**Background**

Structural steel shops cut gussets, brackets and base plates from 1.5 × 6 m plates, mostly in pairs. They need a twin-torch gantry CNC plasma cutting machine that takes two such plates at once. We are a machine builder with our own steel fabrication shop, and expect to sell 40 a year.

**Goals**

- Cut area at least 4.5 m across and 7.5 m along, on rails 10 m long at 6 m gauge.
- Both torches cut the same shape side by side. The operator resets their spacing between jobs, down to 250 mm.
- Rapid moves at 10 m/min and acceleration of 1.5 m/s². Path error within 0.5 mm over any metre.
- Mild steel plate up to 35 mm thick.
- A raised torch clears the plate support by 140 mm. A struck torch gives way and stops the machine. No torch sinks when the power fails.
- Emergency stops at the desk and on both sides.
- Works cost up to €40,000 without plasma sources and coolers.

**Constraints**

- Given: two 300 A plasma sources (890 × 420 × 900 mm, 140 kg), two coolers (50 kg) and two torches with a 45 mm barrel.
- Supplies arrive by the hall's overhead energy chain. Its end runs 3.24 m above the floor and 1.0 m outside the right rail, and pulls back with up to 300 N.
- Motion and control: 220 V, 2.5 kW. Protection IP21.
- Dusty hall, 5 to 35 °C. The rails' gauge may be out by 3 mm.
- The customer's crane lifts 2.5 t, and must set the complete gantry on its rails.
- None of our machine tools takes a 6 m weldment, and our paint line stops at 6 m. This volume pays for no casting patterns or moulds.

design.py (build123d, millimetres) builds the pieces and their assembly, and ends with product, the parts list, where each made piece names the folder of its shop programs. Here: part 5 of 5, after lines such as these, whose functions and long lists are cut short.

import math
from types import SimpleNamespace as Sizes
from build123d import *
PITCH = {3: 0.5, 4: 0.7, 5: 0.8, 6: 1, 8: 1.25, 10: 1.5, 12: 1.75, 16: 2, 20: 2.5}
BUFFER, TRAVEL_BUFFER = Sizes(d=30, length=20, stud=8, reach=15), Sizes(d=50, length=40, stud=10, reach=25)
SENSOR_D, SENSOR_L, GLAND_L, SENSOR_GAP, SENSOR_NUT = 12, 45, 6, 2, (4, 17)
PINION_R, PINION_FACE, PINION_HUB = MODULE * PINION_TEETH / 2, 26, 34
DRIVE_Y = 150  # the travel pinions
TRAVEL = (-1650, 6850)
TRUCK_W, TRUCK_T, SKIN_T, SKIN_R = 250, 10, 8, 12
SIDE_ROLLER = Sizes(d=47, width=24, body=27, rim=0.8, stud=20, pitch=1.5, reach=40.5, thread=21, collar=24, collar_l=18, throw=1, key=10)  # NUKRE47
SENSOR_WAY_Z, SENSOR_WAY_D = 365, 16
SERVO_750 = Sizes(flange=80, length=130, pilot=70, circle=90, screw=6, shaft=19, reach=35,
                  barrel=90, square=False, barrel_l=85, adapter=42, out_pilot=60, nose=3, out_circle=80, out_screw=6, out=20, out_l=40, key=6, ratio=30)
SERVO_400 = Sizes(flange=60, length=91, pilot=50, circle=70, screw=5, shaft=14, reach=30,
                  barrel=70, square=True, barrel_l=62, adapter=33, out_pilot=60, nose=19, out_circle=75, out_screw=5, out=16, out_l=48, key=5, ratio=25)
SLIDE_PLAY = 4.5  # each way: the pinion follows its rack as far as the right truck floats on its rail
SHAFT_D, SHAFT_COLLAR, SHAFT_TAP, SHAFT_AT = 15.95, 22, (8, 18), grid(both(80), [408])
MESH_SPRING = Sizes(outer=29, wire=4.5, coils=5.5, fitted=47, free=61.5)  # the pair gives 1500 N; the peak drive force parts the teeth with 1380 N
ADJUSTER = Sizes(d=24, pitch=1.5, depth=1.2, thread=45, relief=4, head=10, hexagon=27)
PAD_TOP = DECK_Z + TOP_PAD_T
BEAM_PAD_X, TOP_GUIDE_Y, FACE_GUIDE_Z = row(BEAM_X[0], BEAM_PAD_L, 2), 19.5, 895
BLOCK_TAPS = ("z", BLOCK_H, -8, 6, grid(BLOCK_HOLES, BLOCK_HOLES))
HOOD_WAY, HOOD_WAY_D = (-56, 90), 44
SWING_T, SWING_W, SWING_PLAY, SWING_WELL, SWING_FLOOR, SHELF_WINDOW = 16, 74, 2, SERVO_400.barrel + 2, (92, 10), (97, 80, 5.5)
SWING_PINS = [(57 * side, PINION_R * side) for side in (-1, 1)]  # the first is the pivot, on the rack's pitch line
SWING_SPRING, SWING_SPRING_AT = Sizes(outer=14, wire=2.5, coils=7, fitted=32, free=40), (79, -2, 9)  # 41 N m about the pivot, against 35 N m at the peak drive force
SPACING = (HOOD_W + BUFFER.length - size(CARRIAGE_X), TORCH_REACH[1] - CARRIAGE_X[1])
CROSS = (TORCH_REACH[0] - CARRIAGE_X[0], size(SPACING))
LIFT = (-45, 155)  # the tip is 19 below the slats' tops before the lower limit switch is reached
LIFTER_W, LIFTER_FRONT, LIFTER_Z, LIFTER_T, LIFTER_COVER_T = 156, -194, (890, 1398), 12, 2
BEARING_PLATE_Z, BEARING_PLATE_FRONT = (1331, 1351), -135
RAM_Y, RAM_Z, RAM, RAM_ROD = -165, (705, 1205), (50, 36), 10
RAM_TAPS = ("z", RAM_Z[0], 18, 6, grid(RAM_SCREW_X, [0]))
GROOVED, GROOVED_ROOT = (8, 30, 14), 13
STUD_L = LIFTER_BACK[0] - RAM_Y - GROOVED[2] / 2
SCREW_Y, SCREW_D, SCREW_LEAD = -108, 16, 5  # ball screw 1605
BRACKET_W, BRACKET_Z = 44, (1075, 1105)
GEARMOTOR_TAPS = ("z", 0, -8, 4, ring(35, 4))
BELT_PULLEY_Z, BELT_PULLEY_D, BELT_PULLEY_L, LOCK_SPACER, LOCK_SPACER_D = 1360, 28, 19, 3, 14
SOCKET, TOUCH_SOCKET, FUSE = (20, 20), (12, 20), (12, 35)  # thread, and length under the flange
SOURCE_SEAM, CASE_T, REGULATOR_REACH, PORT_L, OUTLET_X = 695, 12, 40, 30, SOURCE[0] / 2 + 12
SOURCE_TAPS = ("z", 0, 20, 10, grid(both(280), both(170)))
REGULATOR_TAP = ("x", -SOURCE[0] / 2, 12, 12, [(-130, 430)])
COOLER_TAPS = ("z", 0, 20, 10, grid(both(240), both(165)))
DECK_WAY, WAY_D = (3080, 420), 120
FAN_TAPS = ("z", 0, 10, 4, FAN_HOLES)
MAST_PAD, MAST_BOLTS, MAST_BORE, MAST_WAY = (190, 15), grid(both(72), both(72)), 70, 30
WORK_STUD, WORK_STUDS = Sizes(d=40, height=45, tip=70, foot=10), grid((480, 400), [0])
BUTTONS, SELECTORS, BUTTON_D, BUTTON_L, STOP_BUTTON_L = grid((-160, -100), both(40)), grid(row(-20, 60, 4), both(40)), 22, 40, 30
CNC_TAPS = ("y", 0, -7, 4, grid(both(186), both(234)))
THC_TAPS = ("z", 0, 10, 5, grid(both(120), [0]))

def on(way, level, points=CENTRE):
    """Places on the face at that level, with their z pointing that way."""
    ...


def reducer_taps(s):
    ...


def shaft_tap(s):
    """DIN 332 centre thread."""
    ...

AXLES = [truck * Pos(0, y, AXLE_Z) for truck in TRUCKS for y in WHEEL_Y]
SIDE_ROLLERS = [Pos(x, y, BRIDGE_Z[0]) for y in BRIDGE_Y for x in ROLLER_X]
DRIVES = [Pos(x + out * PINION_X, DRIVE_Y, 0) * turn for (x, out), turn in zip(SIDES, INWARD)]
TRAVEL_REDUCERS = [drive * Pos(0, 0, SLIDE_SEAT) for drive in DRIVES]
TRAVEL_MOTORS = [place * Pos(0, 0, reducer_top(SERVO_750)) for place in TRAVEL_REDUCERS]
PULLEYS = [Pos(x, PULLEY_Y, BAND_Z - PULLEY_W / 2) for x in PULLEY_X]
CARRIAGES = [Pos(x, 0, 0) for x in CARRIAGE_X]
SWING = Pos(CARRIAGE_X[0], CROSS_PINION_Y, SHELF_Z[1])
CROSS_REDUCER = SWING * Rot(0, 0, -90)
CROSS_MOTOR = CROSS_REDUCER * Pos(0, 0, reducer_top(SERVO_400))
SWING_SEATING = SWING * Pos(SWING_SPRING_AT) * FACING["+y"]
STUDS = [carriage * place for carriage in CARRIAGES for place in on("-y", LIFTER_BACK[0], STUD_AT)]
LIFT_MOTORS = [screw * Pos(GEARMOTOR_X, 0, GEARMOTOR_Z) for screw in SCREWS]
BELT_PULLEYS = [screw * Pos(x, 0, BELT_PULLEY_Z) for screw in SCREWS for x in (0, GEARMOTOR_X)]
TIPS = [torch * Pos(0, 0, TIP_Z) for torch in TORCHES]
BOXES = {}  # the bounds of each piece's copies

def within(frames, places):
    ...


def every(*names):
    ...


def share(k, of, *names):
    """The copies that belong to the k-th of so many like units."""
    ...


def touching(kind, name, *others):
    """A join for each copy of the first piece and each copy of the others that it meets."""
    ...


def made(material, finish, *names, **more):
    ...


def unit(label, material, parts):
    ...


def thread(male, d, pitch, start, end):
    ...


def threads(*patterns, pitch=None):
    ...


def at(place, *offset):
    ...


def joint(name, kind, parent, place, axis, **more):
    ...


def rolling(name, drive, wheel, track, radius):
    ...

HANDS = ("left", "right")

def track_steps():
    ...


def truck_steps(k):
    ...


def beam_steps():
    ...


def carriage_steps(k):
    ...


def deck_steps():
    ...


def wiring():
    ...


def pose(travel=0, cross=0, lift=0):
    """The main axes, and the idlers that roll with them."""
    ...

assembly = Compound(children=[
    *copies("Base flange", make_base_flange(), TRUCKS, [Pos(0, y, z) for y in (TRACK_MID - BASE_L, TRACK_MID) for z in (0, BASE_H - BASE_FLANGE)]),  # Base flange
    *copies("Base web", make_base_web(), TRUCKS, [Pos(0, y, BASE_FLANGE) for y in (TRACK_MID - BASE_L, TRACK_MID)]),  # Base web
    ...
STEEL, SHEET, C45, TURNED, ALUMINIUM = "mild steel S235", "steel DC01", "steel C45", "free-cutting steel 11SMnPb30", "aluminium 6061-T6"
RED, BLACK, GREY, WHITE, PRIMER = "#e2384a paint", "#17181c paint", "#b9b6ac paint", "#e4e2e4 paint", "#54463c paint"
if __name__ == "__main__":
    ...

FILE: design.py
    FASTENERS = {
        "ISO4762 M3x16": ["Limit switch screw"], "ISO4762 M4x12": ["Lift motor screw"], "ISO4762 M5x12": ["Cross pinion screw"],
        "ISO4762 M5x20": ["Cross reducer screw", "Cross motor screw", "Ball nut screw", "Switch cam screw"],
        "ISO4762 M5x30": ["Abutment screw"], "ISO4762 M5x75": ["Holder spring screw"],
        "ISO4762 M6x12": ["Top block screw"], "ISO4762 M6x16": ["Face block screw", "Band bar screw", "Jaw screw"],
        "ISO4762 M6x20": ["Travel motor screw", "Guide screw", "Shelf screw"], "ISO4762 M6x25": ["Lifter screw", "Clamp ring screw"],
        "ISO4762 M6x35": ["Cross rack screw"], "ISO4762 M6x40": ["Nut bracket screw"], "ISO4762 M6x80": ["Travel reducer screw"], "ISO4762 M6x90": ["Holder screw"],
        "ISO4762 M8x20": ["Travel rack screw", "Column bolt"], "ISO4762 M8x25": ["Guide shaft screw", "Grooved roller screw"], "ISO4762 M8x45": ["Housing screw"],
        "ISO4762 M12x35": ["Clamp screw"], "ISO4762 M16x40": ["Saddle bolt"],
        "ISO4017 M8x12": ["Cabinet bolt"], "ISO4017 M8x35": ["Jack screw"], "ISO4017 M10x25": ["Pressure screw", "Unit bolt", "Mast bolt"],
        "ISO4017 M10x60": ["Side bolt"], "ISO4017 M12x20": ["Terminal bolt"],
        "ISO7380 M3x6": ["Name plate screw"], "ISO7380 M3x8": ["Board screw"], "ISO7380 M4x8": ["Unit screw", "Controller screw"], "ISO7380 M4x10": ["Lifter cover screw"],
        "ISO7380 M4x25": ["Fan screw", "Filter screw"], "ISO7380 M5x8": ["Cabinet door screw", "Console door screw"],
        "ISO7380 M5x10": ["Retaining screw", "Earth screw", "Height controller screw", "Hand cover screw"],
        "ISO7380 M5x12": ["End cover screw", "Hood screw", "Chain anchor screw", "Chain end screw", "Arch chain screw", "End strip screw"],
        "ISO7380 M6x10": ["Junction screw", "Main switch screw"], "ISO7380 M6x12": ["Drive cover screw", "Beam cover screw"], "ISO7380 M6x16": ["Scraper screw", "Panel screw"],
        "ISO10642 M5x20": ["Lifter plate screw"], "ISO10642 M6x16": ["Axle screw"], "ISO10642 M8x25": ["Stud screw"],
        "ISO4026 M4x6": ["Belt pulley screw"], "ISO4026 M8x45": ["Swing stud"],
        "ISO4032 M4": ["Filter nut"], "ISO4032 M5": ["Holder nut", "Earth nut"], "ISO4032 M8": ["Swing nut"], "ISO7040 M8": ["Buffer nut"],
        "ISO4035 M10x1": ["Lock nut"], "ISO4035 M20x1.5": ["Roller nut"], "ISO4035 M24x1.5": ["Adjuster nut"],
        "ISO7089 M12": ["Terminal washer"], "ISO7089 M16": ["Spring washer"], "ISO7089 M20": ["Roller washer"], "STANDOFF M3x12": ["Standoff"],
        "ISO2338 12x36": ["Saddle dowel"], "ISO2338 12x80": ["Pulley pin"],
        "BEARING 6205": ["Wheel bearing inner", "Wheel bearing outer"], "BEARING 6001": ["Pulley bearing inner", "Pulley bearing outer"],
        "BEARING 6000": ["Screw bearing inner", "Screw bearing outer"],
    }
    SWITCHES = ("Travel switch", "Cross switch", "Touch switch")
    ON_GROUND = list(BOXES)[:list(BOXES).index("Inner side")]

    ON_CARRIAGE = ["Guide block", "Carriage plate", "Carriage shelf", "Face block screw", "Top block screw", "Shelf screw", "Switch cam", "Switch cam screw",
                   "Band bar", "Band bar screw", "Band jaw", "Jaw screw", "Hood top", "Hood side", "Hood back", "Arch post", "Hood grommet", "Hood screw",
                   "Lifter back", "Lifter screw", "Lifter bottom", "Lifter top", "Bearing plate", "Lifter plate screw", "Roller stud", "Stud screw",
                   "Grooved roller inner", "Grooved roller screw", "Screw bearing outer", "Retaining washer", "Retaining screw",
                   "Lift motor", "Lift motor screw", "Lift belt", "Lift stop", "Limit switch", "Limit switch screw", "Lifter socket", "Touch socket", "Lifter fuse",
                   "Lifter cover", "Lifter cover screw", "Chain end screw", "Arch chain root", "Arch chain screw"]
    ON_SLIDE_BAR = ["Slide bar", "Nut bracket", "Nut bracket screw", "Ball nut", "Ball nut screw", "Holder foot", "Holder arm", "Holder screw", "Pointed seat",
                    "Clamp ring", "Clamp ring screw", "Holder spring", "Holder washer", "Holder spring screw", "Holder nut", "Touch switch", "Touch switch nut",
                    "Torch body", "Electrode", "Swirl ring", "Nozzle", "Retaining cap", "Shield", "Arch chain", "Hose clip"]
    moving = {
        **{f"wheel {n + 1}": share(n, 4, "Wheel", "Wheel bearing outer") for n in range(4)},
        **{f"side roller {n + 1}": share(n, 4, "Side roller outer") for n in range(4)},
        **{f"lift roller {n + 1}": share(n, 8, "Grooved roller") for n in range(8)},
        "cross mesh": every("Swing plate", "Cross reducer", "Cross reducer screw", "Cross motor", "Cross motor screw"),
        "cross pinion": every("Cross pinion", "Cross pinion washer", "Cross pinion screw", "Cross reducer output"),
        "cross rotor": every("Cross rotor", "Cross reducer input"),
    }
    for k, hand in enumerate(HANDS):
        moving |= {
            f"{hand} mesh": share(k, 2, "Drive slide", "Slide bush", "Pinion bearing outer", "Bearing spacer", "Bearing cap",
                                  "Travel reducer", "Travel reducer screw", "Travel motor", "Travel motor screw"),
            f"{hand} pinion": share(k, 2, "Travel pinion", "Pinion bearing inner", "Pinion spacer", "Pinion circlip", "Travel reducer output"),
            f"{hand} rotor": share(k, 2, "Travel rotor", "Travel reducer input"),
            f"{hand} band pulley": share(k, 2, "Band pulley", "Pulley bearing outer"),
            f"{hand} carriage": share(k, 2, *ON_CARRIAGE) + every(f"{hand.title()} chain upper run"),
            f"{hand} torch": share(k, 2, *ON_SLIDE_BAR),
            f"{hand} lift screw": share(k, 2, "Ball screw", "Screw bearing inner", "Lock spacer", "Lock nut") + share(2 * k, 4, "Belt pulley", "Belt pulley screw"),
            f"{hand} lift motor": share(k, 2, "Lift motor shaft") + share(2 * k + 1, 4, "Belt pulley", "Belt pulley screw"),
        }
    moving["left carriage"] += every("Swing pin", "Spring abutment", "Abutment screw", "Swing spring", "Swing nut", "Swing stud")
    moving["right carriage"] += every("Carriage buffer", "Buffer nut")
    taken = set(every(*ON_GROUND)).union(*moving.values())
    PER_MM, SWING_RANGE = math.degrees(1 / PINION_R), math.degrees(SWING_PLAY / math.dist(*SWING_PINS))

    product = {
        "name": "Twin-torch gantry CNC plasma cutting machine",
        "yearly": 40,
        "pieces": {
            **made(STEEL, PRIMER, "Base flange", "Base web", "Base stiffener", "Rail pad", "Travel stop",
                   "Table foot", "Table sleeper", "Table post", "Table bearer", "Slat clip"),
            **made(STEEL, "blackened steel", "Slat", "Band bar", "Band jaw", "Spring abutment", "Switch cam", "Nut bracket"),
            **made(STEEL, "steel", "Work terminal"),
            **made(STEEL, "zinc steel", "Rail clamp", "Mounting panel", "End strip"),
            **made(STEEL, RED, "Inner side", "Left skin", "Right skin", "Nose frame", "Truck rib", "Saddle", "Axle boss", "Roller bridge", "Cover post",
                   "Axle cap", "Beam front", "Beam rear", "Beam floor", "Left beam foot", "Right beam foot", "Diaphragm", "End frame", "Deck", "Lifting lug",
                   "Left top pad", "Right top pad", "Face pad", "Chain tray", "Mast pad", "Cross stop", "Jack lug", "Lifting block", "Cable cradle"),
            **made(SHEET, RED, "Hand cover"),
            **made("aluminium 5052-H32", "aluminium", "Name plate"),
            **made(STEEL, RED, "Outer side", threads=threads(("x", -TRUCK_T / 2, TRUCK_T, ADJUSTER.d, [(DRIVE_Y + y, z) for y, z in SHAFT_AT]), pitch=ADJUSTER.pitch)),
            **made(STEEL, BLACK, "Striker", "Hood top", "Arch post", "Mast foot", "Mast", "Mast arm", "Mast brace", "Tow plate", "Switch plate", "Column", "Column plug"),
            **made(SHEET, BLACK, "Nose cover", "Tail cover", "Drive cover", "Beam cover", "Hood side", "Hood back", "Lifter cover"),
            **made(SHEET, GREY, "Cabinet shell", "Cabinet end", "Cabinet fan end", "Cabinet door"),
            **made(STEEL, GREY, "Cabinet frame", "Panel post"),
            **made(SHEET, WHITE, "Console side", "Console face", "Console roof", "Console door"),
            **made(STEEL, WHITE, "Console floor", "Console frame"),
            **made(C45, "steel", "Travel rack", "Cross rack", "Wheel", "Axle", "Guide shaft", "Travel pinion", "Cross pinion"),
            **made(TURNED, "blackened steel", "Wheel spacer", "Pinion spacer", "Bearing spacer", "Pulley sleeve", "Pulley spacer", "Lock spacer", "Pointed seat", "Roller stud", "Lift stop"),
            **made(TURNED, "blackened steel", "Spring adjuster", threads=thread(True, ADJUSTER.d, ADJUSTER.pitch, ADJUSTER.thread - ADJUSTER.relief, 0)),
            **made(ALUMINIUM, "aluminium", "Drive slide", "Bearing cap", "Band pulley", "Swing plate", "Bearing plate", "Holder foot", "Holder arm", "Clamp ring"),
            **made(ALUMINIUM, "black anodised", "Pulley housing", "Carriage plate", "Carriage shelf", "Lifter back", "Lifter top", "Lifter bottom"),
            **made("brass C260", "brass", "Scraper"),
            **made("spring steel", "blackened steel", "Mesh spring", "Swing spring", "Holder spring"),
            **made("FR4", "green plastic", "Relay board"),
            **{name: {"bought": label} for label, names in FASTENERS.items() for name in names},
            "Rail": {"bought": "machined running rail 24 kg/m, drilled for racks", "material": C45, "finish": "steel"},
            "Work plate": {"bought": "steel plate 1500 x 6000 x 12", "material": STEEL, "finish": "#98948e paint", "prop": True},
            "Slide bush": {"bought": "sintered bronze bush 16 x 20 x 20", "material": "sintered bronze", "finish": "bronze"},
            "Band": {"bought": "stainless steel band 34 x 0.2, edges rounded", "material": "stainless spring steel 301", "finish": "stainless steel", "flexible": True},
            "Hose clip": {"bought": "worm-drive hose clip 40-60", "material": "stainless steel 304", "finish": "stainless steel", "flexible": True},
            "Cable tie": {"bought": "cable tie 12 x 650", "material": "PA6", "finish": "white plastic", "flexible": True},
            "Retaining washer": {"bought": "large washer 5.3 x 15 x 1.2, ISO 7093", "material": STEEL, "finish": "zinc steel"},
            **{name: {"bought": "wide washer 5.3 x 20 x 1.5", "material": STEEL, "finish": "zinc steel"} for name in ("Cross pinion washer", "Holder washer")},
            "Pinion circlip": {"bought": "circlip DIN 471 35 x 1.5", "material": "spring steel", "finish": "blackened steel", "flexible": True},
            "Guide strip": {"bought": "self-adhesive cover strip 15 x 0.3 for size 25 guides", "material": "stainless spring steel 301", "finish": "stainless steel", "flexible": True},
            **{f"{place} grommet": {"bought": f"edge grommet {d}", "material": "rubber", "finish": "black rubber"}
               for place, d in (("Deck", WAY_D), ("Hood", HOOD_WAY_D), ("Mast", MAST_WAY), ("Switch", SENSOR_WAY_D))},
            "Lift belt": {"bought": "toothed belt HTD 192-3M-9", "material": "rubber", "finish": "black rubber"},
            **unit("profile guide rail HGR25 x 3960, end matched for a butt joint", C45, {"Guide": ("steel", 12700)}),
            **unit("profile guide rail HGR25 x 2640, end matched for a butt joint", C45, {"Short guide": ("steel", 8500)}),
            **unit("sealed ball bearing 6007-2RS, 35 x 62 x 14", "bearing steel 100Cr6", {"Pinion bearing inner": ("steel", 55), "Pinion bearing outer": ("steel", 100)}),
            # one drive pushing at its peak against a blocked truck loads a side roller with 17.5 kN
            **unit("stud track roller bearing NUKRE47 with eccentric collar, 35 kN static", "bearing steel 100Cr6", {
                "Side roller outer": ("steel", 190),
                "Side roller inner": ("steel", 210, thread(True, SIDE_ROLLER.stud, SIDE_ROLLER.pitch, SIDE_ROLLER.reach - SIDE_ROLLER.thread, SIDE_ROLLER.reach))}),
            **unit("shoulder screw ISO 7379 10 x 16, M8", C45, {"Swing pin": ("blackened steel", 24, thread(True, 8, 1.25, 0, -11))}),
            **unit("guide block HGH25CA with wipers", C45, {"Guide block": ("steel", 510, threads(BLOCK_TAPS))}),
            **{name: {"bought": f"rubber buffer {b.d} x {b.length}, stud M{b.stud}", "material": "rubber", "finish": "black rubber", "grams": grams,
                      "threads": thread(True, b.stud, PITCH[b.stud], 0, -b.reach)}
               for name, b, grams in (("Travel buffer", TRAVEL_BUFFER, 140), ("Cross buffer", BUFFER, 30), ("Carriage buffer", BUFFER, 30))},
            **{name: {"bought": "inductive proximity switch M12x1, flush, range 4 mm, NPN, 24 V", "material": "brass C360", "finish": "chrome", "grams": 30,
                      "threads": thread(True, SENSOR_D, 1, SENSOR_L, 0)} for name in SWITCHES},
            **{f"{name} nut": {"bought": "thin nut M12x1, 17 across flats", "material": "brass C360", "finish": "chrome", "grams": 4,
                               "threads": thread(False, SENSOR_D, 1, 0, SENSOR_NUT[0])} for name in SWITCHES},
            **unit("AC servo motor 750 W 220 V 4.5 A, 2.4 N m, 3000 rpm, with encoder", STEEL, {"Travel motor": (BLACK, 2100), "Travel rotor": ("steel", 800)}),
            **unit("AC servo motor 400 W 220 V 2.6 A, 1.27 N m, 3000 rpm, with encoder", STEEL, {"Cross motor": (BLACK, 900), "Cross rotor": ("steel", 300)}),
            **unit("planetary reducer PLE090 30:1", STEEL, {"Travel reducer": ("aluminium", 3000, threads(*reducer_taps(SERVO_750))),
                                                            "Travel reducer output": ("steel", 600), "Travel reducer input": ("steel", 200)}),
            **unit("planetary reducer, flange 70, 25:1, taper roller output for 3200 N radial", STEEL,
                   {"Cross reducer": ("aluminium", 1700, threads(*reducer_taps(SERVO_400))),
                    "Cross reducer output": ("steel", 450, threads(shaft_tap(SERVO_400))), "Cross reducer input": ("steel", 100)}),
            **unit("DC gear motor 24 V 30 W, 6:1, 500 rpm, with spring-applied brake 0.2 N m", STEEL,
                   {"Lift motor": ("zinc steel", 780, threads(GEARMOTOR_TAPS)), "Lift motor shaft": ("steel", 60)}),
            **unit("ball screw SFU1605 with nut, ends machined", C45, {"Ball screw": ("steel", 700, thread(True, 10, 1, BELT_PULLEY_Z, BEARING_PLATE_Z[1] + 1)),
                                                                       "Ball nut": ("steel", 210)}),
            **unit("grooved track roller bearing SG25, 8 x 30 x 14", "bearing steel 100Cr6", {"Grooved roller": ("steel", 40), "Grooved roller inner": ("steel", 14)}),
            **unit("twin-rod guide bar 60 x 36 x 500", ALUMINIUM, {"Slide bar": ("black anodised", 2500, threads(RAM_TAPS))}),
            **unit("timing pulley HTD 3M, 30 teeth, bore 8", ALUMINIUM, {"Belt pulley": ("aluminium", 22, threads(("y", -10, 6, 4, [(0, 3.5)])))}),
            **unit("flat inductive limit switch, range 4 mm, 24 V, normally closed", "PBT-GF30", {"Limit switch": ("yellow plastic", 20)}),
            **unit("seven-pin socket GX20 with keyed plug, 10 A", "zinc", {"Lifter socket": ("chrome", 45, thread(True, SOCKET[0], 1, 0, -LIFTER_T))}),
            **unit("three-pin socket GX12 with keyed plug, 5 A", "zinc", {"Touch socket": ("chrome", 15, thread(True, TOUCH_SOCKET[0], 1, 0, -LIFTER_T))}),
            **unit("panel fuse holder with 3 A fuse", "bakelite", {"Lifter fuse": ("black plastic", 10, thread(True, 12, 1, 0, -LIFTER_T))}),
            **unit("water-cooled machine plasma torch 300 A", "brass C360", {"Torch body": ("black plastic", 1400, thread(True, 38, 1.5, 75, 60) + thread(False, 8, 1, 46, 58))}),
            **unit("hafnium electrode 300 A", "copper", {"Electrode": ("copper", 17, thread(True, 8, 1, 46, 56))}),
            **unit("ceramic swirl ring", "ceramic", {"Swirl ring": ("white plastic", 8)}),
            **unit("plasma nozzle 2.4", "copper", {"Nozzle": ("copper", 28)}),
            **unit("insulated retaining cap", "brass C360", {"Retaining cap": ("brass", 240, thread(False, 38, 1.5, 75, 58) + thread(True, 24, 1, 24, 17))}),
            **unit("plasma shield cap", "copper", {"Shield": ("copper", 30, thread(False, 24, 1, 24, 15))}),
            **unit("energy chain 45 x 85, R118, 55 links", "PA6-GF30", {"Left chain lower run": ("black plastic", 2300), "Left chain upper run": ("black plastic", 2400)}),
            **unit("energy chain 45 x 85, R118, 56 links", "PA6-GF30", {"Right chain lower run": ("black plastic", 3000), "Right chain upper run": ("black plastic", 1800)}),
            **unit("energy chain 21 x 50, R125, with torch sleeve", "PA6-GF30",
                   {"Arch chain root": ("black plastic", 70), "Arch chain": ("black plastic", 850)}),
            **unit("plasma power source LGK-300IGBT, 3 x 380 V 70 kVA, 300 A", SHEET,
                   {"Source case": ("#33638c paint", 19100), "Source grille": ("black plastic", 300),
                    "Source chassis": ("#8593a3 paint", 120000, threads(SOURCE_TAPS, REGULATOR_TAP))}),
            **unit("air filter-regulator with gauge, 0.6 MPa", "zinc", {"Air regulator": ("dark grey paint", 450, [
                {"male": True, "d": 12, "pitch": PITCH[12], "from": [REGULATOR_REACH, 0, 0], "to": [REGULATOR_REACH + 10, 0, 0]}])}),
            **unit("torch cooler with tank, pump, radiator and fan, 220 V 900 W", SHEET,
                   {"Cooler chassis": (BLACK, 42000, threads(COOLER_TAPS)), "Cooler panels": ("#d8d2b8 paint", 8000)}),
            **unit("AC servo drive 750 W 220 V, 15 A peak", "PC-ABS V0", {"Servo drive": ("dark grey plastic", 1300)}),
            **unit("power supply 220 V to 24 V 14.6 A", ALUMINIUM, {"Power supply": ("aluminium", 900)}),
            **unit("mains filter 250 V 20 A", SHEET, {"Mains filter": ("zinc steel", 400)}),
            **unit("two-pole circuit breaker, 250 V 20 A", "PA6 V0", {"Breaker": ("white plastic", 250)}),
            **unit("three-pole contactor 25 A with mirror contact, coil 24 V", "PA6 V0", {"Contactor": ("grey plastic", 380)}),
            **unit("two-channel safety relay 24 V, monitored reset, four safety contacts 6 A and a signal contact", "PA6 V0", {"Safety relay": ("yellow plastic", 450)}),
            **unit("enclosed eight-pole load-break main switch IP65, 400 V 125 A, lockable handle", SHEET, {"Main switch": (GREY, 4200), "Main switch handle": ("red plastic", 120)}),
            **unit("insulated stud terminal M12, 1000 V 400 A", "bakelite", {"Work stud": ("red plastic", 160, thread(True, WORK_STUD.foot, PITCH[10], 0, -WORK_STUD.foot))}),
            **unit("louvred air filter 125 x 125 with mat, IP54", "ABS V0", {"Air filter": ("grey plastic", 70)}),
            **unit("latching stop button 22 mm, two break contacts, 24 V", "PA6", {"Truck stop button": ("red plastic", 60, thread(True, BUTTON_D, 1, 0, -14))}),
            **unit("terminal strip 20 x 25 A with earth bar", "PA6 V0", {"Terminal strip": ("black plastic", 300)}),
            **unit("serrated lock washer DIN 6798 A 5.3", "spring steel", {"Earth lock washer": ("zinc steel", 0.26)}),
            **unit("crimp ring terminal lug 6 mm2, hole 5.3", "copper", {"Earth lug": ("copper", 2)}),
            **unit("fan 120 x 38, 220 V 20 W", "aluminium A380", {"Fan": (BLACK, 480, threads(FAN_TAPS))}),
            **unit("supply junction box IP54, 380 V 250 A, with two sets of 125 A fuses, cable clamps and air couplings", SHEET, {"Junction box": (GREY, 4500)}),
            **unit("CNC cutting controller with screen, keypad and stop button, 24 V 3 A", ALUMINIUM,
                   {"Controller": ("#33363c paint", 6500, threads(CNC_TAPS)), "Screen": ("#b4b8bc plastic", 400), "Stop button": ("red plastic", 60)}),
            **unit("push button 22 mm, 24 V", "PA6", {"Push button": ("#2fbf7f plastic", 35, thread(True, BUTTON_D, 1, 0, -14))}),
            **unit("selector switch 22 mm, 24 V", "PA6", {"Selector": ("black plastic", 40, thread(True, BUTTON_D, 1, 0, -14))}),
            **unit("ring nut M22x1", "PA6", {name: ("black plastic", 2, thread(False, BUTTON_D, 1, 0, 6)) for name in ("Button nut", "Stop button nut")}),
            **unit("two-channel arc voltage height controller, 24 V, 2 x 3 A motor and two brake outputs", SHEET, {"Height controller": ("#3a3d44 paint", 5000, threads(THC_TAPS))}),
        },
        "bodies": {"track": every(*ON_GROUND), "gantry": [copy for copy in every(*BOXES) if copy not in taken], **moving},
        "joins": [
            # MAG fillet and butt welds; the slats and the thin sheet are tacked and stitched
            *touching("weld", "Base flange", "Base flange", "Base web", "Travel stop", "Rail pad"), *touching("weld", "Base stiffener", "Base web"),
            *touching("weld", "Table sleeper", "Table foot", "Table post", "Table bearer", "Work terminal"), *touching("weld", "Table bearer", "Table bearer", "Slat clip", "Slat"),
            *[join for side in ("Inner side", "Outer side") for join in
              touching("weld", side, "Left skin", "Right skin", "Nose frame", "Truck rib", "Saddle", "Axle boss", "Roller bridge", "Striker", "Cover post")],
            *[join for wall in ("Beam front", "Beam rear") for join in
              touching("weld", wall, "Beam floor", "Left beam foot", "Right beam foot", "Diaphragm", "End frame", "Deck", "Face pad", "Jack lug")],
            *touching("weld", "Beam floor", "Left beam foot", "Right beam foot"),
            *touching("weld", "Deck", "Lifting lug", "Left top pad", "Right top pad", "Chain tray", "Mast pad", "Cross stop", "Cable cradle"),
            *touching("weld", "End frame", "Lifting block"), *touching("glue", "Guide strip", "Guide", "Short guide"),
            *touching("weld", "Hood top", "Hood side", "Hood back", "Arch post"), *touching("weld", "Hood back", "Hood side"),
            *touching("weld", "Cabinet shell", "Cabinet end", "Cabinet fan end", "Cabinet frame", "Panel post"),
            *touching("weld", "Mast", "Mast foot", "Mast arm", "Mast brace", "Switch plate"), ["Mast arm-1", "Mast brace-1", "weld"], ["Mast arm-1", "Tow plate-1", "weld"],
            *touching("weld", "Column", "Column plug"),
            *touching("weld", "Console side", "Console floor", "Console face", "Console roof", "Console frame"),
            *touching("press", "Saddle", "Saddle dowel"),  # saddle and beam foot are reamed together once the beam is square
            *touching("press", "Wheel", "Wheel bearing outer"), *touching("press", "Drive slide", "Slide bush"), *touching("press", "Travel pinion", "Pinion bearing inner"),
            *touching("press", "Band pulley", "Pulley bearing outer"), *touching("press", "Pulley pin", "Pulley housing", "Pulley bearing inner"),
            *touching("press", "Screw bearing inner", "Ball screw"), *touching("press", "Pointed seat", "Holder arm"), *touching("press", "Standoff", "Mounting panel"),
            *touching("press", "Deck", "Deck grommet", "Mast grommet"), *touching("press", "Hood grommet", "Hood top"), *touching("press", "Switch grommet", "Inner side"),
            *touching("clamp", "Torch body", "Clamp ring", "Arch chain"), *touching("clamp", "Hose clip", "Arch chain"), *touching("tie", "Cable tie", "Mast"),
            *touching("rests", "Work plate", "Slat")[::3],
        ],
        "joints": [
            joint("travel", "slide", "track", AXLES[0], "+y", moves="gantry", range=TRAVEL, lifts_off=True),
            # the whole stroke needs the following carriage clamped next to the driving one
            joint("cross", "slide", "gantry", CARRIAGES[0] * Pos(0, TOP_GUIDE_Y, PAD_TOP), "+x", moves="left carriage", range=CROSS, after={"spacing": SPACING[0]}),
            # the following carriage runs on the beam's guides, and keeps its distance from the driving one through the band
            joint("spacing", "slide", "left carriage", CARRIAGES[1] * Pos(0, TOP_GUIDE_Y, PAD_TOP), "+x", moves="right carriage", range=SPACING,
                  holds_by=["Band jaw-2", "Band-1"]),
            *[joint(f"{hand} lift", "slide", f"{hand} carriage", place * Pos(0, RAM_Y, BRACKET_Z[0]), "+z", moves=f"{hand} torch", range=LIFT)
              for hand, place in zip(HANDS, CARRIAGES)],
            *[joint(f"wheel {n + 1}", "hinge", "gantry", place, "-x") for n, place in enumerate(AXLES)],
            *[joint(f"side roller {n + 1}", "hinge", "gantry", place, ("-z", "+z")[n % 2]) for n, place in enumerate(SIDE_ROLLERS)],
            *[joint(f"lift roller {n + 1}", "hinge", f"{HANDS[n // 4]} carriage", place * Pos(0, 0, STUD_L), ("-y", "+y")[n // 2 % 2]) for n, place in enumerate(STUDS)],
            # where a rack recedes, its sprung pinion follows as far inward as these ranges go outward
            joint("cross mesh", "hinge", "left carriage", SWING * Pos(SWING_PINS[0]), "+z", range=[0, SWING_RANGE]),
            joint("cross pinion", "hinge", "cross mesh", CROSS_REDUCER, "-z"),
            joint("cross rotor", "hinge", "cross mesh", CROSS_MOTOR, "-z"),
            *[each for k, hand in enumerate(HANDS) for each in (
                joint(f"{hand} mesh", "slide", "gantry", TRAVEL_REDUCERS[k], ("-x", "+x")[k], range=[0, SLIDE_PLAY]),
                joint(f"{hand} pinion", "hinge", f"{hand} mesh", TRAVEL_REDUCERS[k], ("-z", "+z")[k]),
                joint(f"{hand} rotor", "hinge", f"{hand} mesh", TRAVEL_MOTORS[k], ("-z", "+z")[k]),
                joint(f"{hand} band pulley", "hinge", "gantry", PULLEYS[k], "+z"),
                joint(f"{hand} lift screw", "hinge", f"{hand} carriage", BELT_PULLEYS[2 * k], "-z"),
                joint(f"{hand} lift motor", "hinge", f"{hand} carriage", LIFT_MOTORS[k], "-z"))],
        ],
        "stops": [
            *[{"joint": "travel", "at": end, "between": pair} for end, *pair in zip(TRAVEL, every("Striker"), every("Travel buffer"))],
            *[{"joint": "cross", "at": end, "between": [every("Hood side")[-k], f"Cross buffer-{k + 1}"]} for k, end in enumerate(CROSS)],
            {"joint": "spacing", "at": SPACING[0], "between": ["Carriage buffer-1", "Hood side-2"]},
            {"joint": "spacing", "at": SPACING[1], "between": ["Hood side-4", "Cross buffer-2"]},
            {"joint": "cross mesh", "at": 0, "between": ["Cross pinion-1", "Cross rack-3"]},
            *[{"joint": f"{hand} {name}", "at": end, "between": [f"{piece}-{k + 1}", share(k, 2, stop)[n]]} for k, hand in enumerate(HANDS) for name, end, piece, stop, n in (
                ("lift", LIFT[0], "Ball nut", "Lift stop", 0), ("lift", LIFT[1], "Nut bracket", "Lift stop", 1),
                ("mesh", 0, "Travel pinion", "Travel rack", 1), ("mesh", SLIDE_PLAY, "Drive slide", "Outer side", 0))],
        ],
        "couples": [
            *[rolling(f"lift roller {n + 1}", f"{HANDS[n // 4]} lift", f"Grooved roller-{n + 1}", f"Slide bar-{n // 4 + 1}", GROOVED_ROOT) for n in range(8)],
            {"follows": "cross pinion", "drive": "cross", "ratio": PER_MM, "between": ["Cross pinion-1", "Cross rack-3"]},
            {"follows": "cross rotor", "drive": "cross pinion", "ratio": SERVO_400.ratio, "between": every("Cross reducer input", "Cross reducer output"), "unit": True},
            {"follows": "right band pulley", "drive": "left band pulley", "between": every("Band pulley")[::-1], "belt": "Band-1"},
            *[each for k, hand in enumerate(HANDS) for each in (
                {"follows": f"{hand} pinion", "drive": "travel", "ratio": PER_MM, "between": [f"Travel pinion-{k + 1}", share(k, 2, "Travel rack")[1]]},
                {"follows": f"{hand} rotor", "drive": f"{hand} pinion", "ratio": SERVO_750.ratio,
                 "between": share(k, 2, "Travel reducer input", "Travel reducer output"), "unit": True},
                {"follows": f"{hand} lift screw", "drive": f"{hand} lift", "ratio": 360 / SCREW_LEAD, "between": share(k, 2, "Ball screw", "Ball nut"), "unit": True},
                {"follows": f"{hand} lift motor", "drive": f"{hand} lift screw", "between": share(k, 2, "Belt pulley")[::-1], "belt": f"Lift belt-{k + 1}"})],
        ],
        "springs": [
            *[{"copy": f"Mesh spring-{n + 1}", "from": [f"{HANDS[n // 2]} mesh", at(place)], "to": ["gantry", at(place, 0, 0, MESH_SPRING.fitted)]}
              for n, place in enumerate(within(DRIVES, on("-x", 0, SHAFT_AT)))],
            {"copy": "Swing spring-1", "from": ["cross mesh", at(SWING_SEATING)], "to": ["left carriage", at(SWING_SEATING, 0, 0, SWING_SPRING.fitted)]},
        ],
        "drives": [
            # the servo drives are set to 120% of rated torque; the travel pinion's lower 6007 then bears 9.0 of its 10.2 kN static,
            # and the cross reducer's shaft 1850 N, 4.5 from its middle
            # 2.4 N m x 30 x 0.9 on a 20 mm pitch radius, in each truck; 3000 rpm gives 209 mm/s
            *[{"joint": "travel", "by": share(k, 2, "Travel motor", "Travel rotor"), "rated": 3200, "peak": 3800, "speed": 200, "brake": False} for k in (0, 1)],
            # 1.27 N m x 25 x 0.9 on a 20 mm pitch radius
            {"joint": "cross", "by": every("Cross motor", "Cross rotor"), "rated": 1400, "peak": 1700, "speed": 200, "brake": False},
            # 0.095 N m x 6 x 0.75 on a 5 mm lead; with the power off, the rated load puts 0.06 N m on the motor's 0.2 N m brake
            *[{"joint": f"{hand} lift", "by": share(k, 2, "Lift motor", "Lift motor shaft"), "rated": 530, "peak": 700, "speed": 41.6, "brake": True} for k, hand in enumerate(HANDS)],
        ],
        "tools": [{"on": f"Shield-{k + 1}", "at": at(tip), "payload_kg": 40} for k, tip in enumerate(TIPS)],
        # Supplies come by the hall's energy chain, which the tow plate pulls, to the junction box; the main switch breaks all eight live cores:
        #   3 x 380 V, 100 A -> 125 A fuses -> main switch -> each power source -> 300 A at 200 V -> power cable -> torch -> plate, slats and table -> work terminal;
        #   two of the hall's leads join that terminal to the two 400 A work studs, and from each a work lead goes on to its source
        #   air at 0.6 MPa -> filter-regulator -> the source's valve -> air hose -> torch
        #   coolant: cooler -> source -> power cable -> torch -> return hose -> source -> cooler
        #   220 V, 20 A -> main switch -> breaker -> filter -> terminal strip: 24 V supply, two fans that blow in through their filters,
        #   and through two poles of both contactors in series three servo drives (15 A peak each)
        #   220 V from each source's outlet to its cooler
        #   24 V, 14.6 A -> terminal strip: controller 3 A; safety relay, relay board and contactor coils 1 A;
        #   and through the third pole of both contactors the height controller with the lift motors and their brakes, 6.5 A
        # Earth: the terminal strip's bar -> mounting panel, cabinet floor with the beam, and door; sources, coolers and motors by their cables; the table at its terminal
        # Travel motors and encoders: servo drives 1 and 2, cables inside the beam and down through the saddles; a fault of either drive stops both
        # Cross motor and encoder: servo drive 3, cables inside the beam and through the left energy chain
        # Lift motors (3 A fuses), brakes and limit switches: height controller, by the terminal strip, the energy chains and the seven-pin sockets
        # Touch switches, three in series on each torch: height controller, which finds the plate by them; at any other time it lifts the torch and halts the controller
        # Travel and cross switches: controller inputs, by the terminal strip
        # Stop buttons on the console and on both trucks, in two normally closed loops: safety relay. Its contacts feed the relay board (first contactor)
        # and the second contactor, lie in both arc starts, and tell the controller: all five drives and both arcs are cut, and the lift brakes close.
        # It closes again only on the desk's reset button, and only if the mirror contacts show that both contactors have opened
        "cables": wiring(),
        "order": [*track_steps(), *truck_steps(0), *truck_steps(1), *beam_steps(), *carriage_steps(0), *carriage_steps(1), *deck_steps()],
        "show": [{"move": pose(240, -240), "seconds": 1.3}, {"move": pose(640, -240), "seconds": 2.1}, {"move": pose(880), "seconds": 1.3},
                 {"move": pose(1380, 0, 105), "seconds": 2.6}],
        "stands": False,
        "mounted": every("Base flange")[::2] + every("Table foot"),  # the bases are welded to plates in the floor; the table only stands on it
        "spec": {"grams": 7550000, "volts": 220, "watts": 2500, "ip": 21},
    }
